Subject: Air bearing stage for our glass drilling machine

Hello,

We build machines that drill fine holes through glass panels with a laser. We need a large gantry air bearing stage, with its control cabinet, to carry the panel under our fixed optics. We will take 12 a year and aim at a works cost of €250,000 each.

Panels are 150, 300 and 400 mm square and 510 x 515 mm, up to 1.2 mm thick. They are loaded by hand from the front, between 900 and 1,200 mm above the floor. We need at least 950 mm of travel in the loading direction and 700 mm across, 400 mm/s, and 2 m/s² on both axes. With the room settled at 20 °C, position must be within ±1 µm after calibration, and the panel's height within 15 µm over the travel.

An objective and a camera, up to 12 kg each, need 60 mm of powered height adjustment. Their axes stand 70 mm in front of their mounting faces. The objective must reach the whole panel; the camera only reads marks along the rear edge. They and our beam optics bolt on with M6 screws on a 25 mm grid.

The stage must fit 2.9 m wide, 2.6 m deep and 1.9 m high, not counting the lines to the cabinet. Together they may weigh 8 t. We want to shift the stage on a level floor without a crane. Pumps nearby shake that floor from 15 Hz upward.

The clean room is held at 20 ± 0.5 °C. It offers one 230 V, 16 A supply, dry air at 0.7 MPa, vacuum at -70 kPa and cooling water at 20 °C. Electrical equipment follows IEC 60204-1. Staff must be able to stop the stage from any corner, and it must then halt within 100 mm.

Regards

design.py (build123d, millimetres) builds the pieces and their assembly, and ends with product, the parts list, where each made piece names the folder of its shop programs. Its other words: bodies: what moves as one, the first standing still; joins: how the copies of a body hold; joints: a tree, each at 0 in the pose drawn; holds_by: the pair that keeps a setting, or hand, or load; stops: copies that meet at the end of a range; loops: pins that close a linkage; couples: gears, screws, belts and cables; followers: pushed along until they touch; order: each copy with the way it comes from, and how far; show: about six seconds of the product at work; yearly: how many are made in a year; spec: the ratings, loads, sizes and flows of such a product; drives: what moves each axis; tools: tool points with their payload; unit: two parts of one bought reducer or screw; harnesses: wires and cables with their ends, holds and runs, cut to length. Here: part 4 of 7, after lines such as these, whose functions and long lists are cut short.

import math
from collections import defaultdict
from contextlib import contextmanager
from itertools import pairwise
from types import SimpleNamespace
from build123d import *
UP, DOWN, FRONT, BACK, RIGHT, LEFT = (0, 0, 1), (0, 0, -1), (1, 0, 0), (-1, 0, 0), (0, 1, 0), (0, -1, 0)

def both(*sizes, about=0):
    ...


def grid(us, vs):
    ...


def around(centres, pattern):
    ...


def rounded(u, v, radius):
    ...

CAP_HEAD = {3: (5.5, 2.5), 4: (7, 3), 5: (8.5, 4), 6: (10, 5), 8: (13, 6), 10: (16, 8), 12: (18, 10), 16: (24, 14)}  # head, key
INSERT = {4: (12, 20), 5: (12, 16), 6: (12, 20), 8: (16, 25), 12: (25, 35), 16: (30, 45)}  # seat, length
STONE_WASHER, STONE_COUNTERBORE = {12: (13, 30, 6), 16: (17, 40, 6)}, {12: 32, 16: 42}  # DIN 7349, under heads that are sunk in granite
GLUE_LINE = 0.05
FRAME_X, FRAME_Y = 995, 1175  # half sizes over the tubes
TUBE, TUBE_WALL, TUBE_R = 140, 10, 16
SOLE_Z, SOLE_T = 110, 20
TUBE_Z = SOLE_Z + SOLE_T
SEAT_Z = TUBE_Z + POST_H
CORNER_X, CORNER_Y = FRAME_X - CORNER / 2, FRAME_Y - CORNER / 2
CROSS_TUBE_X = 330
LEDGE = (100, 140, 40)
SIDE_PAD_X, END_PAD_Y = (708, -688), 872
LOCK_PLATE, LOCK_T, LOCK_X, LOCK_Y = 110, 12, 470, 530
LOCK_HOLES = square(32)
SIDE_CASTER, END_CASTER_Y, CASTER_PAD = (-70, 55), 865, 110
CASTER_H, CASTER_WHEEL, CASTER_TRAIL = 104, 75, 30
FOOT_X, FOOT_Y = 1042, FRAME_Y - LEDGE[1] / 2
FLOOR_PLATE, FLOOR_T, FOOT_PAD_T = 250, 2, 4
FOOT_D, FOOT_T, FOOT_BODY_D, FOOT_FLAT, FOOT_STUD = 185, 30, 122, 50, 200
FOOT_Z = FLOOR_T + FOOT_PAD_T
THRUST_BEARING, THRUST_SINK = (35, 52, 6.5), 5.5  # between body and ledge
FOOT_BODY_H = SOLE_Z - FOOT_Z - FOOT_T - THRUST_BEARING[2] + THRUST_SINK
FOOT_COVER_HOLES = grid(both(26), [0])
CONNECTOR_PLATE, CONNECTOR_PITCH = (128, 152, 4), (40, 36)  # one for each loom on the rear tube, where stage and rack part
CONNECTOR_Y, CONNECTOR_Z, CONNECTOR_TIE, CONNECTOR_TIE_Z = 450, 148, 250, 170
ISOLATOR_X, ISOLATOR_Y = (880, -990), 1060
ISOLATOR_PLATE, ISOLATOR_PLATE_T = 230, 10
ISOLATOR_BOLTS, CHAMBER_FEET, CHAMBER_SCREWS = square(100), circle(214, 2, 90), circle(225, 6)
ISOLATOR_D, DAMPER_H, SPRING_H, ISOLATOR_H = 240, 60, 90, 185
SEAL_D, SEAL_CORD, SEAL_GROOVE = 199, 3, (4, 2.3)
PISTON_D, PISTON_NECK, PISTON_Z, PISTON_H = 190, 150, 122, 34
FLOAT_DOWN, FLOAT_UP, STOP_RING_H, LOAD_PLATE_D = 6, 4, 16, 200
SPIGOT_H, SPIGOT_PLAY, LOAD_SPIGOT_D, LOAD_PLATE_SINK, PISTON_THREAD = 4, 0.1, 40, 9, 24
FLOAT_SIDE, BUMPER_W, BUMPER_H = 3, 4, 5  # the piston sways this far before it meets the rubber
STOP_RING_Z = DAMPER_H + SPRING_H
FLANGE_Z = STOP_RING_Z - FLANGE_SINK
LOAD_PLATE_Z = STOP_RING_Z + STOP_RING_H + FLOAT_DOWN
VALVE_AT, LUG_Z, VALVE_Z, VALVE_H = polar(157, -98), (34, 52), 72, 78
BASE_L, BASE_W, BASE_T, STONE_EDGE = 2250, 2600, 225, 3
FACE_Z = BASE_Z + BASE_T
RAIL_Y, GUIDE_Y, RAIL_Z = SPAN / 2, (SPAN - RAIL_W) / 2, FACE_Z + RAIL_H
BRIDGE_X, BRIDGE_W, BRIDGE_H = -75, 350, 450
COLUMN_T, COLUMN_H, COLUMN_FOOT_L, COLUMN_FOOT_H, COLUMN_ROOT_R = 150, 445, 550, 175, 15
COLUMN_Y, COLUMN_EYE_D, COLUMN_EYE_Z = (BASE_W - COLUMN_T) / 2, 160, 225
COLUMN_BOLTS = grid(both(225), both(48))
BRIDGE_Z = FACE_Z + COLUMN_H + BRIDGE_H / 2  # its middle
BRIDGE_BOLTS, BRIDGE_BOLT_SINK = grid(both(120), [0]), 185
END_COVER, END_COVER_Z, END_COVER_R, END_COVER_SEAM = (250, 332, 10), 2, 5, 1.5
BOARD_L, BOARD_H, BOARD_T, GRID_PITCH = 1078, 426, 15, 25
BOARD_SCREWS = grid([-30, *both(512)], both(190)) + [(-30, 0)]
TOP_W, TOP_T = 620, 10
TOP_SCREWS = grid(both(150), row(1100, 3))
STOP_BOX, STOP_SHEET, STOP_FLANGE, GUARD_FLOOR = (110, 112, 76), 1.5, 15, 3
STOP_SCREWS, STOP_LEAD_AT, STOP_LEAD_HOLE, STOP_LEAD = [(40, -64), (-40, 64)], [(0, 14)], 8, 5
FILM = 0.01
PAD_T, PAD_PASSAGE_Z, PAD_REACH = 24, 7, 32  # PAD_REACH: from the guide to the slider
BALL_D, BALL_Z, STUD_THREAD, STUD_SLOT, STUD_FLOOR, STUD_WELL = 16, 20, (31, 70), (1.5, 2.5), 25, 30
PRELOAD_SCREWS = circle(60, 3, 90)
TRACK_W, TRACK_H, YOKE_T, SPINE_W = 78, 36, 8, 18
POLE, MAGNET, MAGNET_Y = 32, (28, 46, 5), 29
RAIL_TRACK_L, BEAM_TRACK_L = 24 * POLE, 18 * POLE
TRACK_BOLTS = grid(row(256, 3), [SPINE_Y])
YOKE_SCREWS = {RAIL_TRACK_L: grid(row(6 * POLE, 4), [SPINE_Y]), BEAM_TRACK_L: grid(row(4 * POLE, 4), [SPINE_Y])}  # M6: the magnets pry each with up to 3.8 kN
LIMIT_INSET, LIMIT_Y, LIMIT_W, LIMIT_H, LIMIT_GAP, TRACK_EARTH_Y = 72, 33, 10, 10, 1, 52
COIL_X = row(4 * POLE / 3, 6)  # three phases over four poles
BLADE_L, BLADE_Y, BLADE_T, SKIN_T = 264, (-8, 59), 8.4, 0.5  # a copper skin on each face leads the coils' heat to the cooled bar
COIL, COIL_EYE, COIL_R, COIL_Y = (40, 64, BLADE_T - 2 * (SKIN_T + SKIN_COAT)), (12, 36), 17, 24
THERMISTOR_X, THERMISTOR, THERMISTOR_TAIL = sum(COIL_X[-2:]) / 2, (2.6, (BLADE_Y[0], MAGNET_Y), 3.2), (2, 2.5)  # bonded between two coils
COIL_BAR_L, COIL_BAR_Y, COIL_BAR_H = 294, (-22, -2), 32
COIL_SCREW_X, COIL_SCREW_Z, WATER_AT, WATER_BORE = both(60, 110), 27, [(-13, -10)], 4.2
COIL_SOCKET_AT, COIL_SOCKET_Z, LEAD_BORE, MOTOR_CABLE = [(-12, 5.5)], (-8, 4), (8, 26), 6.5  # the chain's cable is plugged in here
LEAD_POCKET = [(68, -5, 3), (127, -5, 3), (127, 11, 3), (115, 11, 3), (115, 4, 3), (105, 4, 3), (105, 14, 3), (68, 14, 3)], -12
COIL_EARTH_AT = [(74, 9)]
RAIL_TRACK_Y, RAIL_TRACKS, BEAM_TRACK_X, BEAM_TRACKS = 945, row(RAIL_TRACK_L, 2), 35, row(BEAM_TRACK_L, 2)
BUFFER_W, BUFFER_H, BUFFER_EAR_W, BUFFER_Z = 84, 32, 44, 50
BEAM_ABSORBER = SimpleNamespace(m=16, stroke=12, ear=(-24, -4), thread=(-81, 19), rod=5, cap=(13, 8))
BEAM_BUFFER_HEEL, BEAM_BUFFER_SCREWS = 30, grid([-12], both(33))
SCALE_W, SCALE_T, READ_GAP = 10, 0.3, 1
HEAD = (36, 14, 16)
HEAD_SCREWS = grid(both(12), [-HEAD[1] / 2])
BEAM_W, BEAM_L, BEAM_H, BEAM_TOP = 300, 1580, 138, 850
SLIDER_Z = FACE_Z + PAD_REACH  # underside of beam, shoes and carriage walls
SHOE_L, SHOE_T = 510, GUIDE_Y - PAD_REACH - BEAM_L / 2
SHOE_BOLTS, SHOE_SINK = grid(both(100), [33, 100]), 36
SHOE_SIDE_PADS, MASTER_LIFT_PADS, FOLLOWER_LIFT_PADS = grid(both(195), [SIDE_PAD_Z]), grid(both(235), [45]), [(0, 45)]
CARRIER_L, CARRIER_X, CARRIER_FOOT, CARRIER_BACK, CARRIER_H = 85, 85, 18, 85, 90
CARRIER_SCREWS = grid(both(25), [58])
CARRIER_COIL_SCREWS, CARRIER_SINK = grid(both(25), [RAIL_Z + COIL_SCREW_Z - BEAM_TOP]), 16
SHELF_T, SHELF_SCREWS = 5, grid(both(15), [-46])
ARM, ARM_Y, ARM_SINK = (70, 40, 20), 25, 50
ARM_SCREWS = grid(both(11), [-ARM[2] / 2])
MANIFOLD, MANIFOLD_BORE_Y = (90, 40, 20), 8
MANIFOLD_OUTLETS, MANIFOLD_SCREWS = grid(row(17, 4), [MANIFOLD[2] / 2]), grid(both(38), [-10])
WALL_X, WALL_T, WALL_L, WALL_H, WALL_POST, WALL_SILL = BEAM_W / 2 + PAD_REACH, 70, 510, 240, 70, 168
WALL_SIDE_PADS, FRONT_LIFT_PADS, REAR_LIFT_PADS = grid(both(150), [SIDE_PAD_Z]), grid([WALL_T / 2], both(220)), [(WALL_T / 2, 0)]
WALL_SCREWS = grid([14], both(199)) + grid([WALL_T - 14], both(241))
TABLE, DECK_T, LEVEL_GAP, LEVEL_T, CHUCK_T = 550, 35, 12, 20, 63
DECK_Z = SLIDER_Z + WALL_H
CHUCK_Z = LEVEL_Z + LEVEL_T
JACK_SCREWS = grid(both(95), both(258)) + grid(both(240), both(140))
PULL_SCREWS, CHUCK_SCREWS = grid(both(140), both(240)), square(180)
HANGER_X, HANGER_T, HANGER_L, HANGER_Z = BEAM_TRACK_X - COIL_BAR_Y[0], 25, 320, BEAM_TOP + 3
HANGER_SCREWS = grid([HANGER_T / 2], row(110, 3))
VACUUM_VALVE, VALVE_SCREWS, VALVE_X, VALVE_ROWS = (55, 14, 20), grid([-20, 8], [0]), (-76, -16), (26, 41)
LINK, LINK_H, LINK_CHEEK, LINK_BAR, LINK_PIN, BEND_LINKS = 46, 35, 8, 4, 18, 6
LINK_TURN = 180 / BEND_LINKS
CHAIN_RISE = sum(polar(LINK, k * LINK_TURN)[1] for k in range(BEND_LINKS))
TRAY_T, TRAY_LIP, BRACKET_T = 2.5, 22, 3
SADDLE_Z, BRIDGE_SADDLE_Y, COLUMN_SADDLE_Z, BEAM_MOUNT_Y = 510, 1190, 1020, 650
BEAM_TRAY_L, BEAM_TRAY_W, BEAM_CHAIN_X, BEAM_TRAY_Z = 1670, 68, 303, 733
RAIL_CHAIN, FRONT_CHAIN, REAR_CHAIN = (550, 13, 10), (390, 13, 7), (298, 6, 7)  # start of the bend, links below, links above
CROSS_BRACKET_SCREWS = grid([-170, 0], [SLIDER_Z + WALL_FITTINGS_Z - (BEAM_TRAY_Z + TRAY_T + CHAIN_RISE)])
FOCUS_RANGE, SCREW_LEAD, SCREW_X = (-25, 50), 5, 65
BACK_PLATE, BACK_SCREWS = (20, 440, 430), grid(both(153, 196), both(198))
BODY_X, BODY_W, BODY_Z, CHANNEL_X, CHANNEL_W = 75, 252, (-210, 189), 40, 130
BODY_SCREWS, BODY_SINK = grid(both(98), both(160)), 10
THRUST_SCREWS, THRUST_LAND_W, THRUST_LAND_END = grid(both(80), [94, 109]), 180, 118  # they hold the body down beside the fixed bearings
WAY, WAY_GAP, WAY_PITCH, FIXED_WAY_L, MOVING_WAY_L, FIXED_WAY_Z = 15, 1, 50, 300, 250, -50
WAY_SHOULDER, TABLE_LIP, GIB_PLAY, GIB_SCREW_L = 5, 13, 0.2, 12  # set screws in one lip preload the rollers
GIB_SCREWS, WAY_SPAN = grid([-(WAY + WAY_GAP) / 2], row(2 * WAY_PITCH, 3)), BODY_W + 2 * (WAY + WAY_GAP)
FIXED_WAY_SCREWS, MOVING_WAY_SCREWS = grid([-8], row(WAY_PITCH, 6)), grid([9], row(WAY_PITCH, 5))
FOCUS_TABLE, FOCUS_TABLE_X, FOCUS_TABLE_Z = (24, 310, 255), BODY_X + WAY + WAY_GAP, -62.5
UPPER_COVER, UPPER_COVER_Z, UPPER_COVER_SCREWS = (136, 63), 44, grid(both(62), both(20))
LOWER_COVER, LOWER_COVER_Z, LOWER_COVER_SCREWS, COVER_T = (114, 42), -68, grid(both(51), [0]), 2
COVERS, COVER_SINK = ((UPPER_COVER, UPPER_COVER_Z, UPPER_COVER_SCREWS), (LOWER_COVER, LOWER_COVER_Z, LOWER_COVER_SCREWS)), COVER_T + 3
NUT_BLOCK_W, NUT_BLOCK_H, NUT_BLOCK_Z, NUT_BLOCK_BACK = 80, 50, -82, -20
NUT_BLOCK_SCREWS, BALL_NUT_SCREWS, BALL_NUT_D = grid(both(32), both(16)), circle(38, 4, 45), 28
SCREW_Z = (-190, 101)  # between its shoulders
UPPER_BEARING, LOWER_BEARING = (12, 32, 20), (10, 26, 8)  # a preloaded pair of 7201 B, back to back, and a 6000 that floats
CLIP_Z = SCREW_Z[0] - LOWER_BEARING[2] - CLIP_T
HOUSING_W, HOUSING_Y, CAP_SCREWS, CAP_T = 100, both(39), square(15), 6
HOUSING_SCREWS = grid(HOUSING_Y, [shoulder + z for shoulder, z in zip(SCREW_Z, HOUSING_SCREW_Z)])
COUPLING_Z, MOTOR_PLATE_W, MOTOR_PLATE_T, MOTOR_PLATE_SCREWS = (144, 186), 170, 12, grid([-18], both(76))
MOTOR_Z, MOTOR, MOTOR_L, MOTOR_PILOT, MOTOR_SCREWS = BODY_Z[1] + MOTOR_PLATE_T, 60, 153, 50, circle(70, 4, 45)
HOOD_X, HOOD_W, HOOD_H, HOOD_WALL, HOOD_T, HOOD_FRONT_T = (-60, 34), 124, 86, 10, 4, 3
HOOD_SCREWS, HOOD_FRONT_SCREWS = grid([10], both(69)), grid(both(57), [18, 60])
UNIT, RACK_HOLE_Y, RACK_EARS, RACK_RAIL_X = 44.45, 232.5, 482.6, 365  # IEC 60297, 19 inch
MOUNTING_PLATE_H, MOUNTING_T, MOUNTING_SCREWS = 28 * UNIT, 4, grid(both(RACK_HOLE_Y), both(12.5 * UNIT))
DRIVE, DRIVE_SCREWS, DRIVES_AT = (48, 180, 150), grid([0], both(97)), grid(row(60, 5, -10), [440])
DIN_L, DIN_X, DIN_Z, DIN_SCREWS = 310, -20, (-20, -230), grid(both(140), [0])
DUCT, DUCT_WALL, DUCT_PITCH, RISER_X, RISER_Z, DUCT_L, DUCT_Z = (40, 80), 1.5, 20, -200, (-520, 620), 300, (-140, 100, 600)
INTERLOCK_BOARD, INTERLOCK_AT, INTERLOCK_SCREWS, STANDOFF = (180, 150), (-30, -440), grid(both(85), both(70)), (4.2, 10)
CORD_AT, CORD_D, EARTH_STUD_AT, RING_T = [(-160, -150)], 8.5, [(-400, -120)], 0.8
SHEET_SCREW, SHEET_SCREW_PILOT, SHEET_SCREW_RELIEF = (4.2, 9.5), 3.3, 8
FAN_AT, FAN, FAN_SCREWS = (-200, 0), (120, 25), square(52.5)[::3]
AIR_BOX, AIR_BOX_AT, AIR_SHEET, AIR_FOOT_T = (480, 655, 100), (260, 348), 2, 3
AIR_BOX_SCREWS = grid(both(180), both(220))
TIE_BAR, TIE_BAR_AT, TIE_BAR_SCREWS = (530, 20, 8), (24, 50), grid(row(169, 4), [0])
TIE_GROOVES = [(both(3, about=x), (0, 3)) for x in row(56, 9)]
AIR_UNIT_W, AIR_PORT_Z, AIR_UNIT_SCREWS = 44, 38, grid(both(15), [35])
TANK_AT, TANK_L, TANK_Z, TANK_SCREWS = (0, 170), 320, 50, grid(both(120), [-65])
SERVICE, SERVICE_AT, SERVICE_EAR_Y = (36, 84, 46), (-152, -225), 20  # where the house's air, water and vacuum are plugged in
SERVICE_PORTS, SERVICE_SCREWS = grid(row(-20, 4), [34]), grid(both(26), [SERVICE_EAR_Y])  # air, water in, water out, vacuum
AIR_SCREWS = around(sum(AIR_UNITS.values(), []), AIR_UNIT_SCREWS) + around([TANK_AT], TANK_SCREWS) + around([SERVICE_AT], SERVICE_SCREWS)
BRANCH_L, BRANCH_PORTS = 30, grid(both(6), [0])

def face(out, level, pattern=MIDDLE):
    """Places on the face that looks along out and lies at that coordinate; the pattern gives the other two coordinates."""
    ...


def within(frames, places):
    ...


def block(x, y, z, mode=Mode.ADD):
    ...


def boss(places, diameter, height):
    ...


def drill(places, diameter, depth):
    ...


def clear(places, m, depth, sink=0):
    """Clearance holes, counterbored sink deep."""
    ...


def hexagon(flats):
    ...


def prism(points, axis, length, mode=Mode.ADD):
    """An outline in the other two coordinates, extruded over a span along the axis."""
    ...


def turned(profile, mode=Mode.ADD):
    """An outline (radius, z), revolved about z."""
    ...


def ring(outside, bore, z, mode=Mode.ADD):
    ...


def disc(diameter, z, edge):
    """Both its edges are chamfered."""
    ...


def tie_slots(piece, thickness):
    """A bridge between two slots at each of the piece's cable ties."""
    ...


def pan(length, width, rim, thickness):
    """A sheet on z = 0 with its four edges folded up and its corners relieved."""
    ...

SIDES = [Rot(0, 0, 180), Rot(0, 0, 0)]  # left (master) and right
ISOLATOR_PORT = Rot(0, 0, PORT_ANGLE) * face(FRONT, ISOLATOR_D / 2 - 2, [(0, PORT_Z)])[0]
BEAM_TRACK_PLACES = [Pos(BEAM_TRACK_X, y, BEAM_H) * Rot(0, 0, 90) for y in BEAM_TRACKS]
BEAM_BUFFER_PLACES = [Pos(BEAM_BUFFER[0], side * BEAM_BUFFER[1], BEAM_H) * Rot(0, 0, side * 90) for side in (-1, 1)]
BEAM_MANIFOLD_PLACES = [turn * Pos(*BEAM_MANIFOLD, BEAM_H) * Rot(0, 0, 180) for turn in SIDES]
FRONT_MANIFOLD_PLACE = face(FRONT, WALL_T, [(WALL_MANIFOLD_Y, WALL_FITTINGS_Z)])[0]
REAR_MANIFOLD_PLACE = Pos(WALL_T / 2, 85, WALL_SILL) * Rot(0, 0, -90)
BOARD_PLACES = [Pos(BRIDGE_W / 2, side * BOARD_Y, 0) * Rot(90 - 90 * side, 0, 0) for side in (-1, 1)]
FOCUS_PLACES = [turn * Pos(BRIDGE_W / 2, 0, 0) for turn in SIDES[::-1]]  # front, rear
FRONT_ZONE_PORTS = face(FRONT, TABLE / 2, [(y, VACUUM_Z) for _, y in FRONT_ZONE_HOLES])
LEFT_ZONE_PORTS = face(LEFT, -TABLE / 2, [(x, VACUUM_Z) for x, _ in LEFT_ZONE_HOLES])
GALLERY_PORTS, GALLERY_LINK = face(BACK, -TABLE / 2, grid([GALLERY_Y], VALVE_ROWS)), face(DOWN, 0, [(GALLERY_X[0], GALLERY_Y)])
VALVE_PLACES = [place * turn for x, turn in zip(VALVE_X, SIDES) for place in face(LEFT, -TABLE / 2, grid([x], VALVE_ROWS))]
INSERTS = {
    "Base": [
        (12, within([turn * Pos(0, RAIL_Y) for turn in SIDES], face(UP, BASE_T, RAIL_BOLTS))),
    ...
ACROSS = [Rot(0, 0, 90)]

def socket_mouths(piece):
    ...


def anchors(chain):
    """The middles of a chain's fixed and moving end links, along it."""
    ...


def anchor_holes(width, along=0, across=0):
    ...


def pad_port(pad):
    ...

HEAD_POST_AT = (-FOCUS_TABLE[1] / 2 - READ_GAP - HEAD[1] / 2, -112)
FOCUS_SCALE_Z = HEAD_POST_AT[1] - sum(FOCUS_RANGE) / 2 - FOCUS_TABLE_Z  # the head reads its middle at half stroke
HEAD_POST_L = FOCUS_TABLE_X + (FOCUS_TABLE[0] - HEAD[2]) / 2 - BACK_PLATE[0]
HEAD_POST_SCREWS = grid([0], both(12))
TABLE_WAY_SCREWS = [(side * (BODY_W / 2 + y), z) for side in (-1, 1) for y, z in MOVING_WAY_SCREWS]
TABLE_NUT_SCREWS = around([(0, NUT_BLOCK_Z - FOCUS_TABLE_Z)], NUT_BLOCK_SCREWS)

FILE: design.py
def make_mounting_plate():
    with BuildPart() as part:
        block(RACK_EARS, MOUNTING_PLATE_H, (-MOUNTING_T, 0))
        clear(face(UP, 0, MOUNTING_SCREWS), 6, MOUNTING_T)
        drill(face(UP, 0, around(DRIVES_AT, DRIVE_SCREWS) + around(grid([DIN_X], DIN_Z), DIN_SCREWS)), 4, MOUNTING_T)
        drill(face(UP, 0, around([INTERLOCK_AT], INTERLOCK_SCREWS)), STANDOFF[0], MOUNTING_T)
        tie_slots("Mounting plate", MOUNTING_T)
    return part.part


def make_servo_drive():
    with BuildPart() as part:
        block(*DRIVE[:2], (0, DRIVE[2]))
        block(DRIVE[0], DRIVE[1] + 28, (0, 3))
        clear(face(UP, 3, DRIVE_SCREWS), 4, 3)
        socket_mouths("Focus drive")
    return part.part


def make_din_rail():
    with BuildPart() as part:  # IEC 60715, 35 x 7.5
        half = [(13.5, 0), (13.5, 6.5), (17.5, 6.5), (17.5, 7.5), (12.5, 7.5), (12.5, 1)]
        prism(half + [(-y, z) for y, z in half[::-1]], "x", DIN_L)
        clear(face(UP, 1, DIN_SCREWS), 4, 1)
    return part.part


def duct(length, junctions=()):
    """A slotted duct with its lid; the fingers are broken out where another duct meets it."""
    width, height = DUCT
    with BuildPart() as part:
        block(length, width, (0, height))
        block(length, width - 2 * DUCT_WALL, (DUCT_WALL, height - DUCT_WALL), Mode.SUBTRACT)
        with Locations(*[(x, 0, height / 2) for x in range(length[0] + DUCT_PITCH // 2, length[1], DUCT_PITCH)]):
            Box(13, width, height - 14, mode=Mode.SUBTRACT)
        for x in junctions:
            block(both(width / 2 - DUCT_WALL, about=x), (-width, 0), (DUCT_WALL, height - 7), Mode.SUBTRACT)
    return part.part


def make_riser_duct():
    return duct(RISER_Z, DUCT_Z)


def make_cross_duct():
    return duct((0, DUCT_L))


# What sits on the DIN rails: width, height, depth, rail, places along it, catalogue name, grams
DIN_DEVICES = {
    "Circuit breaker": (36, 85, 70, 0, [-156, -119], "circuit breaker 2-pole C10 230 V", 220),
    "Mains filter": (50, 100, 80, 0, [-73], "mains filter 230 V 16 A", 500),
    "Contactor": (45, 80, 90, 0, [-23, 25], "contactor 18 A, coil 24 V DC", 380),
    "Safety relay": (23, 100, 115, 0, [61], "safety relay 24 V, two channels, 3 instant contacts and 2 outputs delayed 0.5 s", 200),
    "Power supply": (60, 125, 120, 0, [105], "power supply 230 V to 24 V 10 A", 900),
    "Terminal row": (300, 55, 45, 1, [DIN_X], "terminal blocks 4 (inlet), 2.5 and 1.5 mm2, 60 ways with earth terminals", 600),
}


def make_din_device(name):
    width, height, depth = DIN_DEVICES[name][:3]
    with BuildPart() as part:
        block(width, height, (4, 0.7 * depth))
        block(width, min(45, height - 20), (4, depth))
        prism([(-18, 4), (18, 4), (17, 6.5), (17.6, 6.5), (17.6, 7.5), (-17.6, 7.5), (-17.6, 6.5), (-17, 6.5)], "x", width, Mode.SUBTRACT)
    return part.part


def make_roof_fan():
    size, depth = FAN
    with BuildPart() as part:
        prism(rounded(size, size, 6), "z", (0, depth))
        drill(face(UP, depth), size - 6, depth)
        boss(face(UP, 2), 45, depth - 2)
        block(size - 2, 6, (depth - 4, depth))
        block(6, size - 2, (depth - 4, depth))
        drill(face(UP, depth, FAN_SCREWS), SHEET_SCREW_PILOT, depth)
    return part.part


def make_air_box():
    with BuildPart() as part:
        pan(*AIR_BOX, AIR_SHEET)
        drill(face(DOWN, 0, AIR_BOX_SCREWS + AIR_SCREWS), SHEET_SCREW_PILOT, AIR_SHEET)
        clear(face(FRONT, AIR_BOX[0] / 2, around([TIE_BAR_AT], TIE_BAR_SCREWS)), 5, AIR_SHEET)
        tie_slots("Air box", AIR_SHEET)
    return part.part


def make_hose_tie_bar():
    """Ties pass through the grooves in its back."""
    length, width, thickness = TIE_BAR
    with BuildPart() as part:
        block(length, width, (0, thickness))
        for x, z in TIE_GROOVES:
            block(x, width, z, Mode.SUBTRACT)
        drill(face(UP, thickness, TIE_BAR_SCREWS), 5, thickness)
    return part.part


def air_unit_head():
    """A body with push-in ports for 6 tube along x, on its wall bracket."""
    block(AIR_UNIT_W, (10, 44), (0, AIR_FOOT_T))
    block(AIR_UNIT_W, 40, (0, 60))
    drill(face(FRONT, AIR_UNIT_W / 2, [(0, AIR_PORT_Z)]), 6, AIR_UNIT_W)
    clear(face(UP, AIR_FOOT_T, AIR_UNIT_SCREWS), 4, AIR_FOOT_T)


def make_air_filter():
    with BuildPart() as part:
        air_unit_head()
        boss(face(LEFT, -20, [(0, AIR_PORT_Z)]), 38, 70)
        boss(face(LEFT, -90, [(0, AIR_PORT_Z)]), 12, 14)
    return part.part


def make_air_regulator():
    with BuildPart() as part:
        air_unit_head()
        boss(face(LEFT, -20, [(0, AIR_PORT_Z)]), 40, 30)
        boss(face(LEFT, -50, [(0, AIR_PORT_Z)]), 28, 26)
        boss(face(UP, 60), 38, 22)
    return part.part


def make_pressure_switch():
    with BuildPart() as part:
        air_unit_head()
        block(30, 30, (60, 80))
    return part.part


def make_air_reservoir():
    with BuildPart() as part:
        boss(face(FRONT, -TANK_L / 2, [(0, TANK_Z)]), 92, TANK_L)
        fillet(part.edges().filter_by(GeomType.CIRCLE), 25)
        for x, y in TANK_SCREWS:
            block(both(12, about=x), (y - 10, 20), (0, AIR_FOOT_T))
            block(both(12, about=x), 40, (0, 12))
        clear(face(UP, AIR_FOOT_T, TANK_SCREWS), 4, AIR_FOOT_T)
        for out in (FRONT, BACK):
            drill(face(out, out[0] * TANK_L / 2, [(0, TANK_Z)]), 6, 16)
    return part.part


def make_service_connector():
    length, width, height = SERVICE
    with BuildPart() as part:
        prism(rounded(width, (0, height), 4), "x", length)
        prism(rounded(length + 32, both(10, about=SERVICE_EAR_Y), 4), "z", (0, AIR_FOOT_T))
        drill(face(FRONT, length / 2, SERVICE_PORTS), 6, length)
        clear(face(UP, AIR_FOOT_T, SERVICE_SCREWS), 4, AIR_FOOT_T)
    return part.part


def make_hose_branch():
    """Its stem goes into a push-in port."""
    with BuildPart() as part:
        boss(face(DOWN, 0), 6, 14)
        boss(face(UP, 0), 10, 12)
        prism(rounded(23, 11, 5), "z", (10, BRANCH_L))
        drill(face(DOWN, -14), 4, 30)
        block(12, 4, (12, 16), Mode.SUBTRACT)
        drill(face(UP, BRANCH_L, BRANCH_PORTS), 6, 16)
    return part.part


# ======== Standard parts


def make_cap_screw(m, length):
    head, key = CAP_HEAD[m]
    with BuildPart() as part:
        turned([(0, -length), (m / 2, -length), (m / 2, 0), (head / 2, 0), (head / 2, m), (0, m)])
        prism(hexagon(key), "z", (0.45 * m, m), Mode.SUBTRACT)
    return part.part


def make_sheet_screw():
    d, length = SHEET_SCREW
    with BuildPart() as part:
        turned([(0, -length), (0.4, -length), (d / 2, 3.4 - length), (d / 2, 0), (4, 0), (4, 3.4, 1.4), (0, 3.4)])
    return part.part


def make_standoff():
    with BuildPart() as part:
        ring(STANDOFF[0], 3, (0, STANDOFF[1]))
    return part.part


def make_set_screw(m, length):
    with BuildPart() as part:
        disc(m, (-length, 0), 0.15 * m)
        prism(hexagon(m / 2), "z", (-0.6 * m, 0), Mode.SUBTRACT)
    return part.part


def make_hex_bolt(m, length, flats, height):
    with BuildPart() as part:
        boss(face(DOWN, 0), m, length)
        prism(hexagon(flats), "z", (0, height))
    return part.part

def make_nut(m, flats, height):
    with BuildPart() as part:
        prism(hexagon(flats), "z", (0, height))
        drill(face(UP, height), m, height)
    return part.part


def make_washer(bore, outside, thickness):
    with BuildPart() as part:
        ring(outside, bore, (0, thickness))
    return part.part


def make_rod(diameter, z):
    with BuildPart() as part:
        ring(diameter, 0, z)
    return part.part


def make_insert(m):
    with BuildPart() as part:
        ring(INSERT[m][0] - 2 * GLUE_LINE, m, (-INSERT[m][1], 0))
    return part.part


# ======== Layout: where each copy stands, which body carries it, and the order of assembly

PLACES, BODIES, JOINS, ORDER = defaultdict(list), defaultdict(list, frame=[]), [], []
BENCHES, GROUPS = [ORDER], defaultdict(int)
CHAIN_JOINTS, CHAIN_LOOPS, CHAIN_HINGES = [], [], {}
HERE = [Location()]


class Station:
    """A place at which pieces are fitted, and the body that carries them. Places and ways are in its coordinates."""

    def __init__(self, place, body):
        self.place, self.body = place, body

    def at(self, place=Location(), body=None):
        return Station(self.place * place, body or self.body)

    def point(self, *point):
        return [round(v, 3) for v in (self.place * Pos(*point)).position]

    def way(self, way):
        return [round(v, 6) for v in (self.place * Pos(*way)).position - self.place.position]

    def approach(self, way, travel):
        if isinstance(way, dict):
            return {"turn": {"at": self.point(*way["at"]), "axis": self.way(way["axis"]), "angle": way["angle"]}, **self.approach(way["path"], travel)}
        if isinstance(way, str):
            return {"in_place": way}
        return {"path": [self.way(move) for move in way]} if isinstance(way, list) else {"from": self.way(way), "travel": travel}

    def put(self, piece, places=HERE, way=None, travel=60, join=None, also=False):
        """One step. The copies come from way, or along their own z; also: they come with the step before."""
        names = []
        for place in places:
            PLACES[piece].append(self.place * place)
            names.append(f"{piece}-{len(PLACES[piece])}")
        BODIES[self.body] += names
        JOINS.extend([name, *join] for name in names if join)
        if also:
            BENCHES[-1][-1]["put"] += names
        else:
            BENCHES[-1].append({"put": list(names), **(self.approach(way, travel) if way else self.at(places[0]).approach(UP, travel))})
        return names

    def one(self, piece, place=Location(), way=None, travel=60, **words):
        return self.put(piece, [place], way, travel, **words)[0]

    def screws(self, places, m, length, sink=0, way=None):
        return self.put(f"Cap screw M{m}x{length}", places, way, length + sink + 1)

    def stone_bolts(self, places, m, length):
        self.put(f"Thick washer M{m}", places, travel=length)
        self.screws(within(places, face(UP, STONE_WASHER[m][2])), m, length)

    def inserts(self, copy):
        for m, places in INSERTS[copy.rpartition("-")[0]]:
            self.put(f"Insert M{m}", places, travel=INSERT[m][1] + 5, join=(copy, "glue"))

    @contextmanager
    def group(self, name, way=UP, travel=200):
        """What is put within is built aside, and comes in as one."""
        GROUPS[name] += 1
        name = f"{name} {GROUPS[name]}"
        BENCHES.append([])
        yield
        steps = BENCHES.pop()
        BENCHES[-1] += [{"group": name, "steps": steps}, {"put": ["@" + name], **self.approach(way, travel)}]


FLOOR = Station(Location(), "frame")


def on(copy):
    piece, _, k = copy.rpartition("-")
    return FLOOR.at(PLACES[piece][int(k) - 1])


def build_foot(foot, outward):
    with foot.group("foot", DOWN, 150):
        base = foot.one("Foot base", Pos(0, 0, FOOT_Z))
        foot.one("Foot pad", Pos(0, 0, FLOOR_T), DOWN, join=(base, "glue"))
        foot.one("Foot stud", Pos(0, 0, FOOT_Z + 4 + FOOT_STUD))
        body = foot.at(Pos(0, 0, FOOT_Z + FOOT_T) * outward)
        body.one("Foot body", travel=200)
        body.one("Thrust bearing", Pos(0, 0, FOOT_BODY_H - THRUST_SINK), travel=120)
        cover = body.at(face(FRONT, FOOT_FLAT, [(0, FOOT_BODY_H / 2)])[0])
        cover.one("Foot cover")
        cover.screws(face(UP, 2, FOOT_COVER_HOLES), 4, 8)
    z = SOLE_Z + LEDGE[2]
    for piece, height in (("Washer M16", 3), ("Nut M16", 14.8), ("Nut M16", 14.8)):
        foot.at(outward).one(piece, Pos(0, 0, z), [(0, 0, FOOT_Z + FOOT_STUD + 6 - z), (120, 0, 0)])
        z += height


def build_caster(caster):
    caster.one("Caster fork", way=DOWN)
    caster.one("Caster wheel", Pos(CASTER_TRAIL, 0, CASTER_WHEEL / 2 - CASTER_H) * Rot(90, 0, 0), also=True)


def build_frame(floor):
    corners = {(1, 1): Rot(0, 0, 0), (1, -1): Rot(180, 0, 0), (-1, 1): Rot(0, 180, 0), (-1, -1): Rot(0, 0, 180)}
    side_y, end_x, across = FRAME_Y - TUBE / 2, FRAME_X - TUBE / 2, Rot(0, 0, 90)
    plates = floor.put("Floor plate", [Pos(sx * FOOT_X, sy * FOOT_Y) for sx, sy in corners])
    with floor.group("frame", travel=300):
        sides = {sy: floor.one("Side tube", Pos(0, sy * side_y, TUBE_Z)) for sy in (-1, 1)}
        ends = {sx: floor.one("End tube", Pos(sx * end_x, 0, TUBE_Z) * across) for sx in (-1, 1)}
        for tube in floor.put("Cross tube", [Pos(x, 0, TUBE_Z) * across for x in both(CROSS_TUBE_X)], travel=200):
            JOINS.extend([tube, side, "weld"] for side in sides.values())
        for (sx, sy), flip in corners.items():
            corner = floor.at(Pos(sx * CORNER_X, sy * CORNER_Y))
            post = corner.one("Corner post", Pos(0, 0, TUBE_Z), travel=200, join=(sides[sy], "weld"))
            JOINS.append([post, ends[sx], "weld"])
            sole = corner.one("Corner sole", Pos(0, 0, SOLE_Z + SOLE_T / 2) * flip, DOWN, join=(post, "weld"))
            bracket = floor.at(Pos(sx * FRAME_X, sy * FOOT_Y, SOLE_Z) * SIDES[sx > 0])
            ledge = bracket.one("Foot ledge", way=FRONT, join=(post, "weld"))
            JOINS.append([ledge, sole, "weld"])
            webs = bracket.put("Ledge web", face(UP, LEDGE[2], grid([0], both(LEDGE[1] / 2 - TUBE_R))), FRONT, 120, join=(post, "weld"))
            JOINS.extend([web, ledge, "weld"] for web in webs)
            seat_place = Pos(ISOLATOR_X[sx < 0], sy * ISOLATOR_Y, SEAT_Z) * Rot(0, 0, 45 * (sy - 1) if sx > 0 else 180)
            floor.one("Front seat" if sx > 0 else "Rear seat", seat_place, join=(post, "weld"))
            floor.one("Caster pad", Pos(sx * end_x, sy * END_CASTER_Y, SOLE_Z), DOWN, join=(ends[sx], "weld"))
        for s in (-1, 1):
            floor.put("Enclosure pad", face((0, s, 0), s * FRAME_Y, grid(SIDE_PAD_X, [TUBE_Z + TUBE / 2])), join=(sides[s], "weld"))
            floor.put("Enclosure pad", face((s, 0, 0), s * FRAME_X, grid(both(END_PAD_Y), [TUBE_Z + TUBE / 2])), join=(ends[s], "weld"))
            floor.put("Connector plate", face(RIGHT, s * CONNECTOR_Y, [(-FRAME_X - CONNECTOR_PLATE[0] / 2, CONNECTOR_Z)]), BACK, join=(ends[-1], "weld"))
        for (sx, sy), plate in zip(corners, plates):
            build_caster(floor.at(Pos(sx * (CORNER_X + SIDE_CASTER[0]), sy * (CORNER_Y + SIDE_CASTER[1]), SOLE_Z) * SIDES[sx < 0]))
            build_caster(floor.at(Pos(sx * end_x, sy * END_CASTER_Y, SOLE_Z) * SIDES[sx < 0]))
            build_foot(floor.at(Pos(sx * FOOT_X, sy * FOOT_Y)), SIDES[sx > 0])
            JOINS.append([plate.replace("Floor plate", "Foot pad"), plate, "rests"])
    locks = grid(both(LOCK_X), both(side_y)) + grid(both(end_x), both(LOCK_Y))
    floor.put("Lock plate", face(UP, TUBE_Z + TUBE, locks))
    floor.screws(face(UP, TUBE_Z + TUBE + LOCK_T, around(locks, LOCK_HOLES)), 8, 20)


def build_isolator(fixed, valve):
    floating = fixed.at(body="base")
    with fixed.group("isolator"):
        fixed.one("Damping chamber")
        fixed.one("Isolator plate", way=DOWN)
        fixed.screws(face(DOWN, 6 - ISOLATOR_PLATE_T, CHAMBER_FEET), 5, 12)
        fixed.one("Chamber seal", Pos(0, 0, DAMPER_H - SEAL_GROOVE[1] / 2))
        fixed.one("Spring chamber", Pos(0, 0, DAMPER_H))
        with fixed.group("diaphragm", travel=60):
            ply = fixed.one("Diaphragm ply", Pos(0, 0, FLANGE_Z))
            fixed.one("Rolling diaphragm", Pos(0, 0, FLANGE_Z), DOWN, join=(ply, "overmould"))
        floating.one("Isolator piston", Pos(0, 0, PISTON_Z))
        stop = fixed.one("Stop ring", Pos(0, 0, STOP_RING_Z))
        fixed.one("Piston bumper", Pos(0, 0, STOP_RING_Z + STOP_RING_H - BUMPER_H - 0.5), join=(stop, "glue"))
        fixed.screws(face(UP, STOP_RING_Z + STOP_RING_H - 7, CHAMBER_SCREWS), 6, 110)
        plate = floating.one("Load plate", Pos(0, 0, LOAD_PLATE_Z))
        floating.screws(face(UP, ISOLATOR_H - LOAD_PLATE_SINK), 8, 25)
    fixed.screws(face(UP, 0, ISOLATOR_BOLTS), 10, 20)
    fixed.one("Elbow G18", ISOLATOR_PORT)
    if valve:  # its screw is locked in its base and passes freely through the lug, where two nuts set and clamp the float's height
        lug = fixed.at(Pos(*VALVE_AT))
        lug.one("Nut M10", face(DOWN, LUG_Z[0])[0])
        lug.one("Valve height screw", face(DOWN, VALVE_Z - 80)[0], travel=100)
        for place in face(UP, LUG_Z[1]) + face(DOWN, VALVE_Z):
            lug.one("Thin nut M10", place, UP)
        lug.one("Levelling valve", Pos(0, 0, VALVE_Z), travel=150)
        lug.at(body=f"plunger {len(PLACES['Levelling valve'])}").one("Valve plunger", Pos(0, 0, VALVE_Z), also=True)
    return plate


def build_air_pad(slider, piece, seat_place, depth, spin=0, preload=False):
    """seat_place lies on the slider, which is depth thick there, and looks at the guide; spin turns the pad's fitting."""
    inside = slider.at(seat_place * Rot(180, 0, 0))
    pad = inside.at(Pos(0, 0, FILM - PAD_REACH) * Rot(0, 0, spin))
    if preload:
        inside.one("Preload diaphragm", way=DOWN)
        inside.screws(face(DOWN, 0, PRELOAD_SCREWS), 4, 16)
    with pad.group("air pad", DOWN, 60):
        pad.one(piece)
        pad.one("Ball stud")
        pad.one("Ball retainer")
        pad.put("Fitting M5", pad_port(piece))
    inside.put("Stud lock nut", face(UP, STUD_FLOOR), travel=depth - STUD_FLOOR + 5)


def build_manifold(manifold, outlets, blanked=None):
    length, width, height = MANIFOLD
    ports = face(LEFT, -width / 2, MANIFOLD_OUTLETS)
    with manifold.group("manifold", travel=60):
        manifold.one("Air manifold")
        manifold.put("Fitting M5", ports[:outlets])
        if ports[outlets:]:
            manifold.put("Blank M5", ports[outlets:])
        for out in (BACK, FRONT):
            manifold.put("Blank G18" if out == blanked else "Fitting G18", face(out, out[0] * length / 2, [(MANIFOLD_BORE_Y, height / 2)]))
    manifold.screws(face(UP, height - 4, MANIFOLD_SCREWS), 4, 25)


def build_track(bed, kind, length, places):
    for place in places:
        track = bed.at(place)
        with track.group("magnet track", RIGHT, 100):
            lower = track.one(f"{kind} lower yoke")
            track.one(f"{kind} magnet row", Pos(0, MAGNET_Y, YOKE_T), join=(lower, "glue"))
            with track.group("upper yoke", FRONT, length + 10):  # it slides on along the lip, over a plastic bar in the gap
                upper = track.one(f"{kind} upper yoke", Pos(0, 0, TRACK_H - YOKE_T))
                track.put(f"{kind} magnet row", face(DOWN, TRACK_H - YOKE_T, [(0, MAGNET_Y)]), join=(upper, "glue"))
            track.screws(face(UP, TRACK_H, YOKE_SCREWS[length]), 6, 20)
        track.screws(face(UP, TRACK_H - 5, TRACK_BOLTS), 5, 40)
    for place, x, turn in zip((places[0], places[-1]), both(length / 2 - LIMIT_INSET), SIDES):
        sensor = bed.at(place * Pos(x, LIMIT_Y, TRACK_H) * turn)
        sensor.one("Limit sensor")
        sensor.screws(face(UP, LIMIT_H), 3, 16)
        bed.at(place).screws(face(UP, TRACK_H + RING_T, [(x, TRACK_EARTH_Y)]), 4, 8)


def build_coil_unit(track, way):
    unit = track.at(Pos(0, 0, TRACK_H / 2))
    with unit.group("coil unit", way, 100):
        coils = unit.put("Motor coil", face(UP, 0, grid(COIL_X, [COIL_Y])))
        potting = unit.one("Coil potting", way="poured")
        sensor = unit.one("Thermistor", Pos(THERMISTOR_X, 0), LEFT)
        JOINS.extend([sensor, coil, "glue"] for coil in coils[-2:])
        board = unit.one("Coil link board", face(LEFT, BLADE_Y[0])[0], join=(potting, "glue"))
        JOINS.extend([coil, *join] for coil in coils for join in ((potting, "overmould"), (board, "solder")))
        skins = [unit.one("Coil skin", Rot(0, turn, 0) * Pos(0, 0, BLADE_T / 2 - SKIN_T), join=(potting, "glue")) for turn in (0, 180)]
        bar = unit.one("Coil bar", way=LEFT)
        JOINS.extend([bar, skin, "glue"] for skin in skins)
        for out in (FRONT, BACK):
            unit.put("Water fitting", face(out, out[0] * COIL_BAR_L / 2, WATER_AT))
        unit.put("Motor socket", face(FRONT, COIL_BAR_L / 2, COIL_SOCKET_AT))
        unit.screws(face(LEFT, LEAD_POCKET[1] - RING_T, COIL_EARTH_AT), 3, 6)


def build_buffer(buffer, piece, unit, absorber, screws, m, length):
    axis = face(FRONT, 0, [(0, BUFFER_Z)])
    with buffer.group("buffer", travel=100):
        buffer.one(piece)
        buffer.put(f"{unit} body", axis, travel=140)
        buffer.put(f"{unit} plunger", axis, also=True)
        buffer.put(f"{unit} nut", face(FRONT, absorber.ear[1], [(0, BUFFER_Z)]), travel=110)
    buffer.screws(face(UP, BUFFER_H, screws), m, length)


def build_readhead(head, piece="Readhead"):
    head.one(piece)
    head.screws(face(UP, HEAD[2], HEAD_SCREWS), 3, 20)


def build_shoe(shoe, master):
    shoe.one("Master shoe" if master else "Preload shoe", way=RIGHT)
    shoe.screws(face(RIGHT, SHOE_T - SHOE_SINK, SHOE_BOLTS), 12, 80)
    for place, spin in zip(face(DOWN, 0, MASTER_LIFT_PADS if master else FOLLOWER_LIFT_PADS), (180, 0)):
        build_air_pad(shoe, "Medium lift pad" if master else "Large lift pad", place, BEAM_H, spin)
    for place, spin in zip(face(RIGHT, SHOE_T, SHOE_SIDE_PADS), (180, 0)):
        build_air_pad(shoe, "Side pad", place, SHOE_T, spin, preload=not master)
    shelf = shoe.at(Pos(0, SHOE_T + PAD_REACH - READ_GAP, BEAM_H + SHELF_T))
    shelf.one("Readhead shelf")
    shelf.screws(face(UP, 0, SHELF_SCREWS), 4, 12)
    build_readhead(shelf)
    carriers = face(UP, BEAM_H, grid(both(CARRIER_X), [0]))
    shoe.put("Coil carrier", carriers)
    shoe.screws(within(carriers, face(UP, CARRIER_FOOT, CARRIER_SCREWS)), 8, 30)
    build_coil_unit(shoe.at(Pos(0, RAIL_TRACK_Y - BEAM_L / 2, RAIL_Z - SLIDER_Z)), RIGHT)
    shoe.screws(within(carriers, face(LEFT, CARRIER_BACK + CARRIER_SINK, CARRIER_COIL_SCREWS)), 5, 40, CARRIER_SINK)
    for x, turn in zip(both(SHOE_L / 2), SIDES):
        arm = shoe.at(Pos(x, ARM_Y, BEAM_TRAY_Z - SLIDER_Z) * turn)
        arm.one("Tray arm", way=FRONT)
        arm.screws(face(FRONT, ARM[0] - ARM_SINK, ARM_SCREWS), 6, 30)


def build_gantry(gantry):
    with gantry.group("gantry", travel=400):
        beam = gantry.one("Crossbeam")
        gantry.inserts(beam)
        gantry.one("Cross scale", Pos(HANGER_X + HANGER_T + HEAD[2] / 2, 0, BEAM_H) * Rot(0, 0, 90), join=(beam, "glue"))
        build_track(gantry, "Beam", BEAM_TRACK_L, BEAM_TRACK_PLACES)
        for turn, master in zip(SIDES, (True, False)):
            build_shoe(gantry.at(turn * Pos(0, BEAM_L / 2)), master)
        for buffer, manifold, outlets in zip(BEAM_BUFFER_PLACES, BEAM_MANIFOLD_PLACES, (4, 3)):
            build_buffer(gantry.at(buffer), "Beam buffer block", "Beam absorber", BEAM_ABSORBER, BEAM_BUFFER_SCREWS, 8, 50)
            build_manifold(gantry.at(manifold), outlets)
        gantry.put("Tie mount", within(face(UP, BEAM_H, grid([0], both(BEAM_MOUNT_Y))), ACROSS), join=(beam, "glue"))


def build_carriage(carriage):
    """Its z is the floor's."""
    hanger, deck = carriage.at(Pos(HANGER_X, 0, HANGER_Z)), carriage.at(Pos(0, 0, DECK_Z))
    with carriage.group("cross motor", [(80, 0, 0), (0, 0, 200)]):
        hanger.one("Coil hanger")
        build_coil_unit(carriage.at(Pos(BEAM_TRACK_X, 0, BEAM_TOP) * Rot(0, 0, 90)), [(0, 0, -40)])
        carriage.screws(face(FRONT, HANGER_X + HANGER_T - 9, grid(COIL_SCREW_X, [BEAM_TOP + COIL_SCREW_Z])), 5, 25)
        build_readhead(carriage.at(face(FRONT, HANGER_X + HANGER_T, [(0, BEAM_TOP + READ_GAP)])[0] * Rot(0, 0, 180)))
    rear, front = [carriage.at(turn * Pos(WALL_X, 0, SLIDER_Z)) for turn in SIDES]
    with carriage.group("carriage", travel=400):
        for wall, piece, chain in ((front, "Front wall", FRONT_CHAIN), (rear, "Rear wall", REAR_CHAIN)):
            wall.one(piece)
            for place, spin in zip(face(BACK, 0, WALL_SIDE_PADS), (180, 0)):
                build_air_pad(wall, "Side pad", place, WALL_T, spin, preload=wall is rear)
            bracket = wall.at(Pos(WALL_T, anchors(chain)[1], BEAM_TRAY_Z + TRAY_T + CHAIN_RISE - SLIDER_Z))
            bracket.one("Cross chain bracket", way=FRONT)
            bracket.screws(face(FRONT, BRACKET_T, CROSS_BRACKET_SCREWS), 6, 12)
        for place, spin in zip(face(DOWN, 0, FRONT_LIFT_PADS), (90, -90)):
            build_air_pad(front, "Small lift pad", place, WALL_H, spin)
        build_air_pad(rear, "Medium lift pad", face(DOWN, 0, REAR_LIFT_PADS)[0], WALL_H, 90)
        build_manifold(front.at(FRONT_MANIFOLD_PLACE), 4, blanked=FRONT)
        build_manifold(rear.at(REAR_MANIFOLD_PLACE), 3, blanked=BACK)
        with deck.group("deck"):
            deck.one("Carriage deck")
            deck.put("Jack screw", face(DOWN, DECK_T + LEVEL_GAP - 80, JACK_SCREWS), travel=81)
        deck.screws(within([turn * Pos(WALL_X, 0) for turn in SIDES], face(UP, DECK_T - 10, WALL_SCREWS)), 8, 40)
    deck.screws(face(UP, DECK_T - 10, around([(HANGER_X, 0)], HANGER_SCREWS)), 8, 40)
    chuck = carriage.at(Pos(0, 0, CHUCK_Z))
    with chuck.group("chuck"):
        body = chuck.one("Chuck")
        chuck.inserts(body)
        chuck.put("Gallery plug", GALLERY_LINK)  # set in thread sealant
        chuck.one("Levelling plate", Pos(0, 0, -LEVEL_T), DOWN)
        chuck.screws(face(DOWN, 10 - LEVEL_T, CHUCK_SCREWS), 8, 25)
        for port, spin in zip(FRONT_ZONE_PORTS + LEFT_ZONE_PORTS, (135, 90, 90, -90)):
            chuck.one("Elbow M5", port * Rot(0, 0, spin))
        chuck.one("Vacuum elbow", GALLERY_PORTS[0] * Rot(0, 0, -90))
        chuck.one("Vacuum sensor", GALLERY_PORTS[1])
        chuck.put("Vacuum valve", VALVE_PLACES)
        chuck.screws(within(VALVE_PLACES, face(UP, VACUUM_VALVE[2], VALVE_SCREWS)), 3, 25)
    for side in (-1, 1):
        deck.screws(face(DOWN, 10, [(x, y) for x, y in PULL_SCREWS if side * y > 0]), 8, 50, way=[(0, 0, -65), (0, side * 100, 0)])


def build_chain(name, trays, kind, width, chain, moving, roll):
    """Chains that roll side by side share their hinges. Links that never leave tray or bracket belong to its body."""
    bend, below, above = chain
    count = below + BEND_LINKS - 1 + above
    turns = [LINK_TURN * (below <= k < below + BEND_LINKS) for k in range(count)]
    first, last = below - roll, count - 2
    bodies = [trays[0].body if k < first else moving if k >= last else f"{name} link {k}" for k in range(count)]
    places = [Pos(bend - below * LINK, 0, TRAY_T + LINK_H / 2)]
    for turn in turns[1:]:
        places.append(places[-1] * Pos(LINK, 0) * Rot(0, -turn, 0))
    for tray in trays:
        for k, out in ((0, UP), (-1, DOWN)):
            anchor = tray.at(places[k], bodies[k])
            anchor.one(f"{kind} chain anchor", way="opened")
            anchor.screws(face(out, out[2] * LINK_H / 2, anchor_holes(width, LINK / 2)), 4, 40)
        if first > 1:
            tray.one(f"{kind} chain tail", places[1], "opened")
        for k in [*range(first, count - 1, 2), *range(first + 1, count - 1, 2)]:
            tray.at(body=bodies[k]).one(f"{kind} chain link", places[k], "opened", also=k > first + 1)
    for k in range(first, last + 1):
        pin = {"at": trays[0].at(places[k]).point(0, 0, 0), "axis": trays[0].way(LEFT)}
        if k == last:
            CHAIN_LOOPS.append({"between": bodies[k - 1:k + 1], **pin})
        else:
            CHAIN_JOINTS.append({"name": f"{name} pin {k}", "type": "hinge", "on": bodies[k - 1], "moves": bodies[k], **pin,
                                 "range": [-turns[k], LINK_TURN + 3 - turns[k]], "limp": True})
    CHAIN_HINGES[name] = (below, range(first, last))


def build_bearing(housing, name, place, way, screw):
    housing.one(f"{name} outer ring", place, way, 100)
    housing.at(body=screw).one(f"{name} inner ring", place, also=True)


def build_focus(slide, name):
    moving, turning = f"{name} slide", f"{name} screw"
    axis = slide.at(Pos(SCREW_X, 0))
    table = slide.at(Pos(FOCUS_TABLE_X, 0, FOCUS_TABLE_Z), moving)
    upper, lower, nut = axis.at(Pos(0, 0, SCREW_Z[1])), axis.at(Pos(0, 0, SCREW_Z[0])), axis.at(Pos(0, 0, NUT_BLOCK_Z), moving)
    with slide.group("focus slide", FRONT):
        slide.one("Focus back plate")
        body = slide.one("Focus body", way=FRONT)
        slide.screws(face(FRONT, BODY_X - BODY_SINK, BODY_SCREWS), 8, 60)
        slide.screws(face(FRONT, BODY_X + WAY_SHOULDER, THRUST_SCREWS), 6, 70)
        slide.one("Focus buffer", way=FRONT, join=(body, "glue"))
        with axis.group("ball screw", FRONT, 100):
            screw = axis.at(body=turning).one("Ball screw")
            nut.one("Ball nut", Pos(0, 0, NUT_BLOCK_H / 2), also=True)
            nut.one("Nut block", way=DOWN, travel=200)
            nut.screws(face(UP, NUT_BLOCK_H / 2 + 10, BALL_NUT_SCREWS), 5, 20)
            upper.one("Upper bearing housing", travel=100)
            build_bearing(upper, "Upper bearing", Location(), UP, turning)
            cap = upper.at(Pos(0, 0, UPPER_BEARING[2]))
            cap.one("Bearing cap")
            cap.screws(face(UP, CAP_T, CAP_SCREWS), 4, 16)
            cap.at(body=turning).one("Bearing lock nut")
            build_bearing(lower, "Lower bearing", Pos(0, 0, -LOWER_BEARING[2]), DOWN, turning)
            axis.at(body=turning).one("Circlip", Pos(0, 0, CLIP_Z), DOWN)
            lower.one("Lower bearing housing", way=DOWN)
        axis.screws(face(FRONT, 0, HOUSING_SCREWS), 6, 40)
        coupling = axis.at(body=turning).one("Coupling", Pos(0, 0, COUPLING_Z[0]), join=(screw, "clamp"))
        axis.one("Motor plate", Pos(0, 0, BODY_Z[1]))
        axis.screws(face(UP, MOTOR_Z, MOTOR_PLATE_SCREWS), 6, 25)
        axis.one("Focus motor case", Pos(0, 0, MOTOR_Z))
        axis.at(body=turning).one("Focus motor shaft", Pos(0, 0, MOTOR_Z), join=(coupling, "clamp"), also=True)
        axis.screws(face(UP, MOTOR_Z + 8, MOTOR_SCREWS), 5, 16)
        for side, turn in ((1, Rot(0, 0, 0)), (-1, Rot(180, 0, 0))):
            fixed = Pos(BODY_X, side * BODY_W / 2, FIXED_WAY_Z) * turn
            slide.one("Fixed way", fixed, FRONT)
            slide.at(body=moving).one("Moving way", Pos(0, 0, FOCUS_TABLE_Z - FIXED_WAY_Z) * fixed, also=True)
            slide.screws(within([fixed], face(FRONT, WAY - 6, FIXED_WAY_SCREWS)), 5, 20)
        plate = table.one("Focus table", way=FRONT)
        table.screws(face(FRONT, FOCUS_TABLE[0] - 9, TABLE_WAY_SCREWS + TABLE_NUT_SCREWS), 6, 25)
        table.put("Gib screw", face(RIGHT, WAY_SPAN / 2 + GIB_SCREW_L, GIB_SCREWS))
        for piece, z, screws in (("Upper table cover", UPPER_COVER_Z, UPPER_COVER_SCREWS), ("Lower table cover", LOWER_COVER_Z, LOWER_COVER_SCREWS)):
            cover = table.at(face(FRONT, FOCUS_TABLE[0] - COVER_SINK, [(0, z)])[0])
            cover.one(piece)
            cover.screws(face(UP, COVER_T, screws), 3, 8)
        table.one("Focus scale", face(LEFT, -FOCUS_TABLE[1] / 2, [(FOCUS_TABLE[0] / 2, FOCUS_SCALE_Z)])[0] * Rot(0, 0, 90), join=(plate, "glue"))
        slide.one("Readhead post", Pos(BACK_PLATE[0], *HEAD_POST_AT), LEFT, 100)
        slide.screws(face(BACK, 5, around([HEAD_POST_AT], HEAD_POST_SCREWS)), 4, 25)
        build_readhead(slide.at(Pos(BACK_PLATE[0] + HEAD_POST_L, *HEAD_POST_AT) * Pos(0, HEAD[1] / 2) * Rot(0, 90, 0)), "Focus readhead")
    slide.screws(face(FRONT, BACK_PLATE[0] - 8, BACK_SCREWS), 8, 25)


def build_bridge(base):
    for turn in SIDES:
        column = base.at(Pos(BRIDGE_X, 0, FACE_Z) * turn * Pos(0, COLUMN_Y))
        column.inserts(column.one("Column", travel=500))
        column.put("Washer M16", face(UP, COLUMN_FOOT_H, COLUMN_BOLTS))
        column.screws(face(UP, COLUMN_FOOT_H + 3, COLUMN_BOLTS), 16, 200)
    bridge = base.at(Pos(BRIDGE_X, 0, BRIDGE_Z))
    beam = bridge.one("Bridge", travel=200)
    bridge.stone_bolts(face(UP, BRIDGE_H / 2 - BRIDGE_BOLT_SINK, around(grid([0], both(COLUMN_Y)), BRIDGE_BOLTS)), 16, 300)
    bridge.inserts(beam)
    for stone, place in ((beam, (BRIDGE_SADDLE_Y, 0)), ("Column-2", (COLUMN_Y, COLUMN_SADDLE_Z - BRIDGE_Z))):
        bridge.put("Cable saddle", face(BACK, -BRIDGE_W / 2, [place]), join=(stone, "glue"))
    for out in (LEFT, RIGHT):
        bridge.put("Bridge end cover", face(out, out[1] * (BASE_W / 2 - END_COVER[2]), [(0, END_COVER_Z)]), join=(beam, "glue"))
    bridge.put("Breadboard", BOARD_PLACES, FRONT)
    bridge.screws(within(BOARD_PLACES, face(FRONT, BOARD_T - 8, BOARD_SCREWS)), 8, 20)
    for place, name in zip(FOCUS_PLACES, ("front", "rear")):
        build_focus(bridge.at(place), name)
    bridge.one("Top plate", Pos(0, 0, BRIDGE_H / 2), travel=200)
    bridge.screws(face(UP, BRIDGE_H / 2 + TOP_T - 6, TOP_SCREWS), 8, 20)
    for place in FOCUS_PLACES:
        hood = bridge.at(place * Pos(SCREW_X, 0, BRIDGE_H / 2 + TOP_T))
        hood.one("Motor hood", travel=150)
        hood.screws(face(UP, HOOD_T, HOOD_SCREWS), 5, 12)
        for piece, turn, x in zip(("Hood back", "Hood front"), SIDES, HOOD_X):
            cover = hood.at(turn * face(FRONT, abs(x))[0])
            cover.one(piece, way=[(0, 0, 5), (0, 150, 0)])
            cover.screws(face(UP, HOOD_FRONT_T, HOOD_FRONT_SCREWS), 3, 8)


def build_stop(box):
    switch = Pos(0, 0, STOP_BOX[2] + GUARD_FLOOR)
    with box.group("stop box"):
        box.one("Stop box")
        box.put("Stop grommet", face(BACK, -STOP_BOX[0] / 2, STOP_LEAD_AT))
        box.one("Stop guard", Pos(0, 0, STOP_BOX[2]))
        box.one("Stop switch", switch, travel=100)
        box.one("Stop button", switch, also=True)
        box.put("Switch nut", face(DOWN, STOP_BOX[2] - STOP_SHEET), travel=100)
    box.screws(face(UP, STOP_SHEET, STOP_SCREWS), 4, 8)
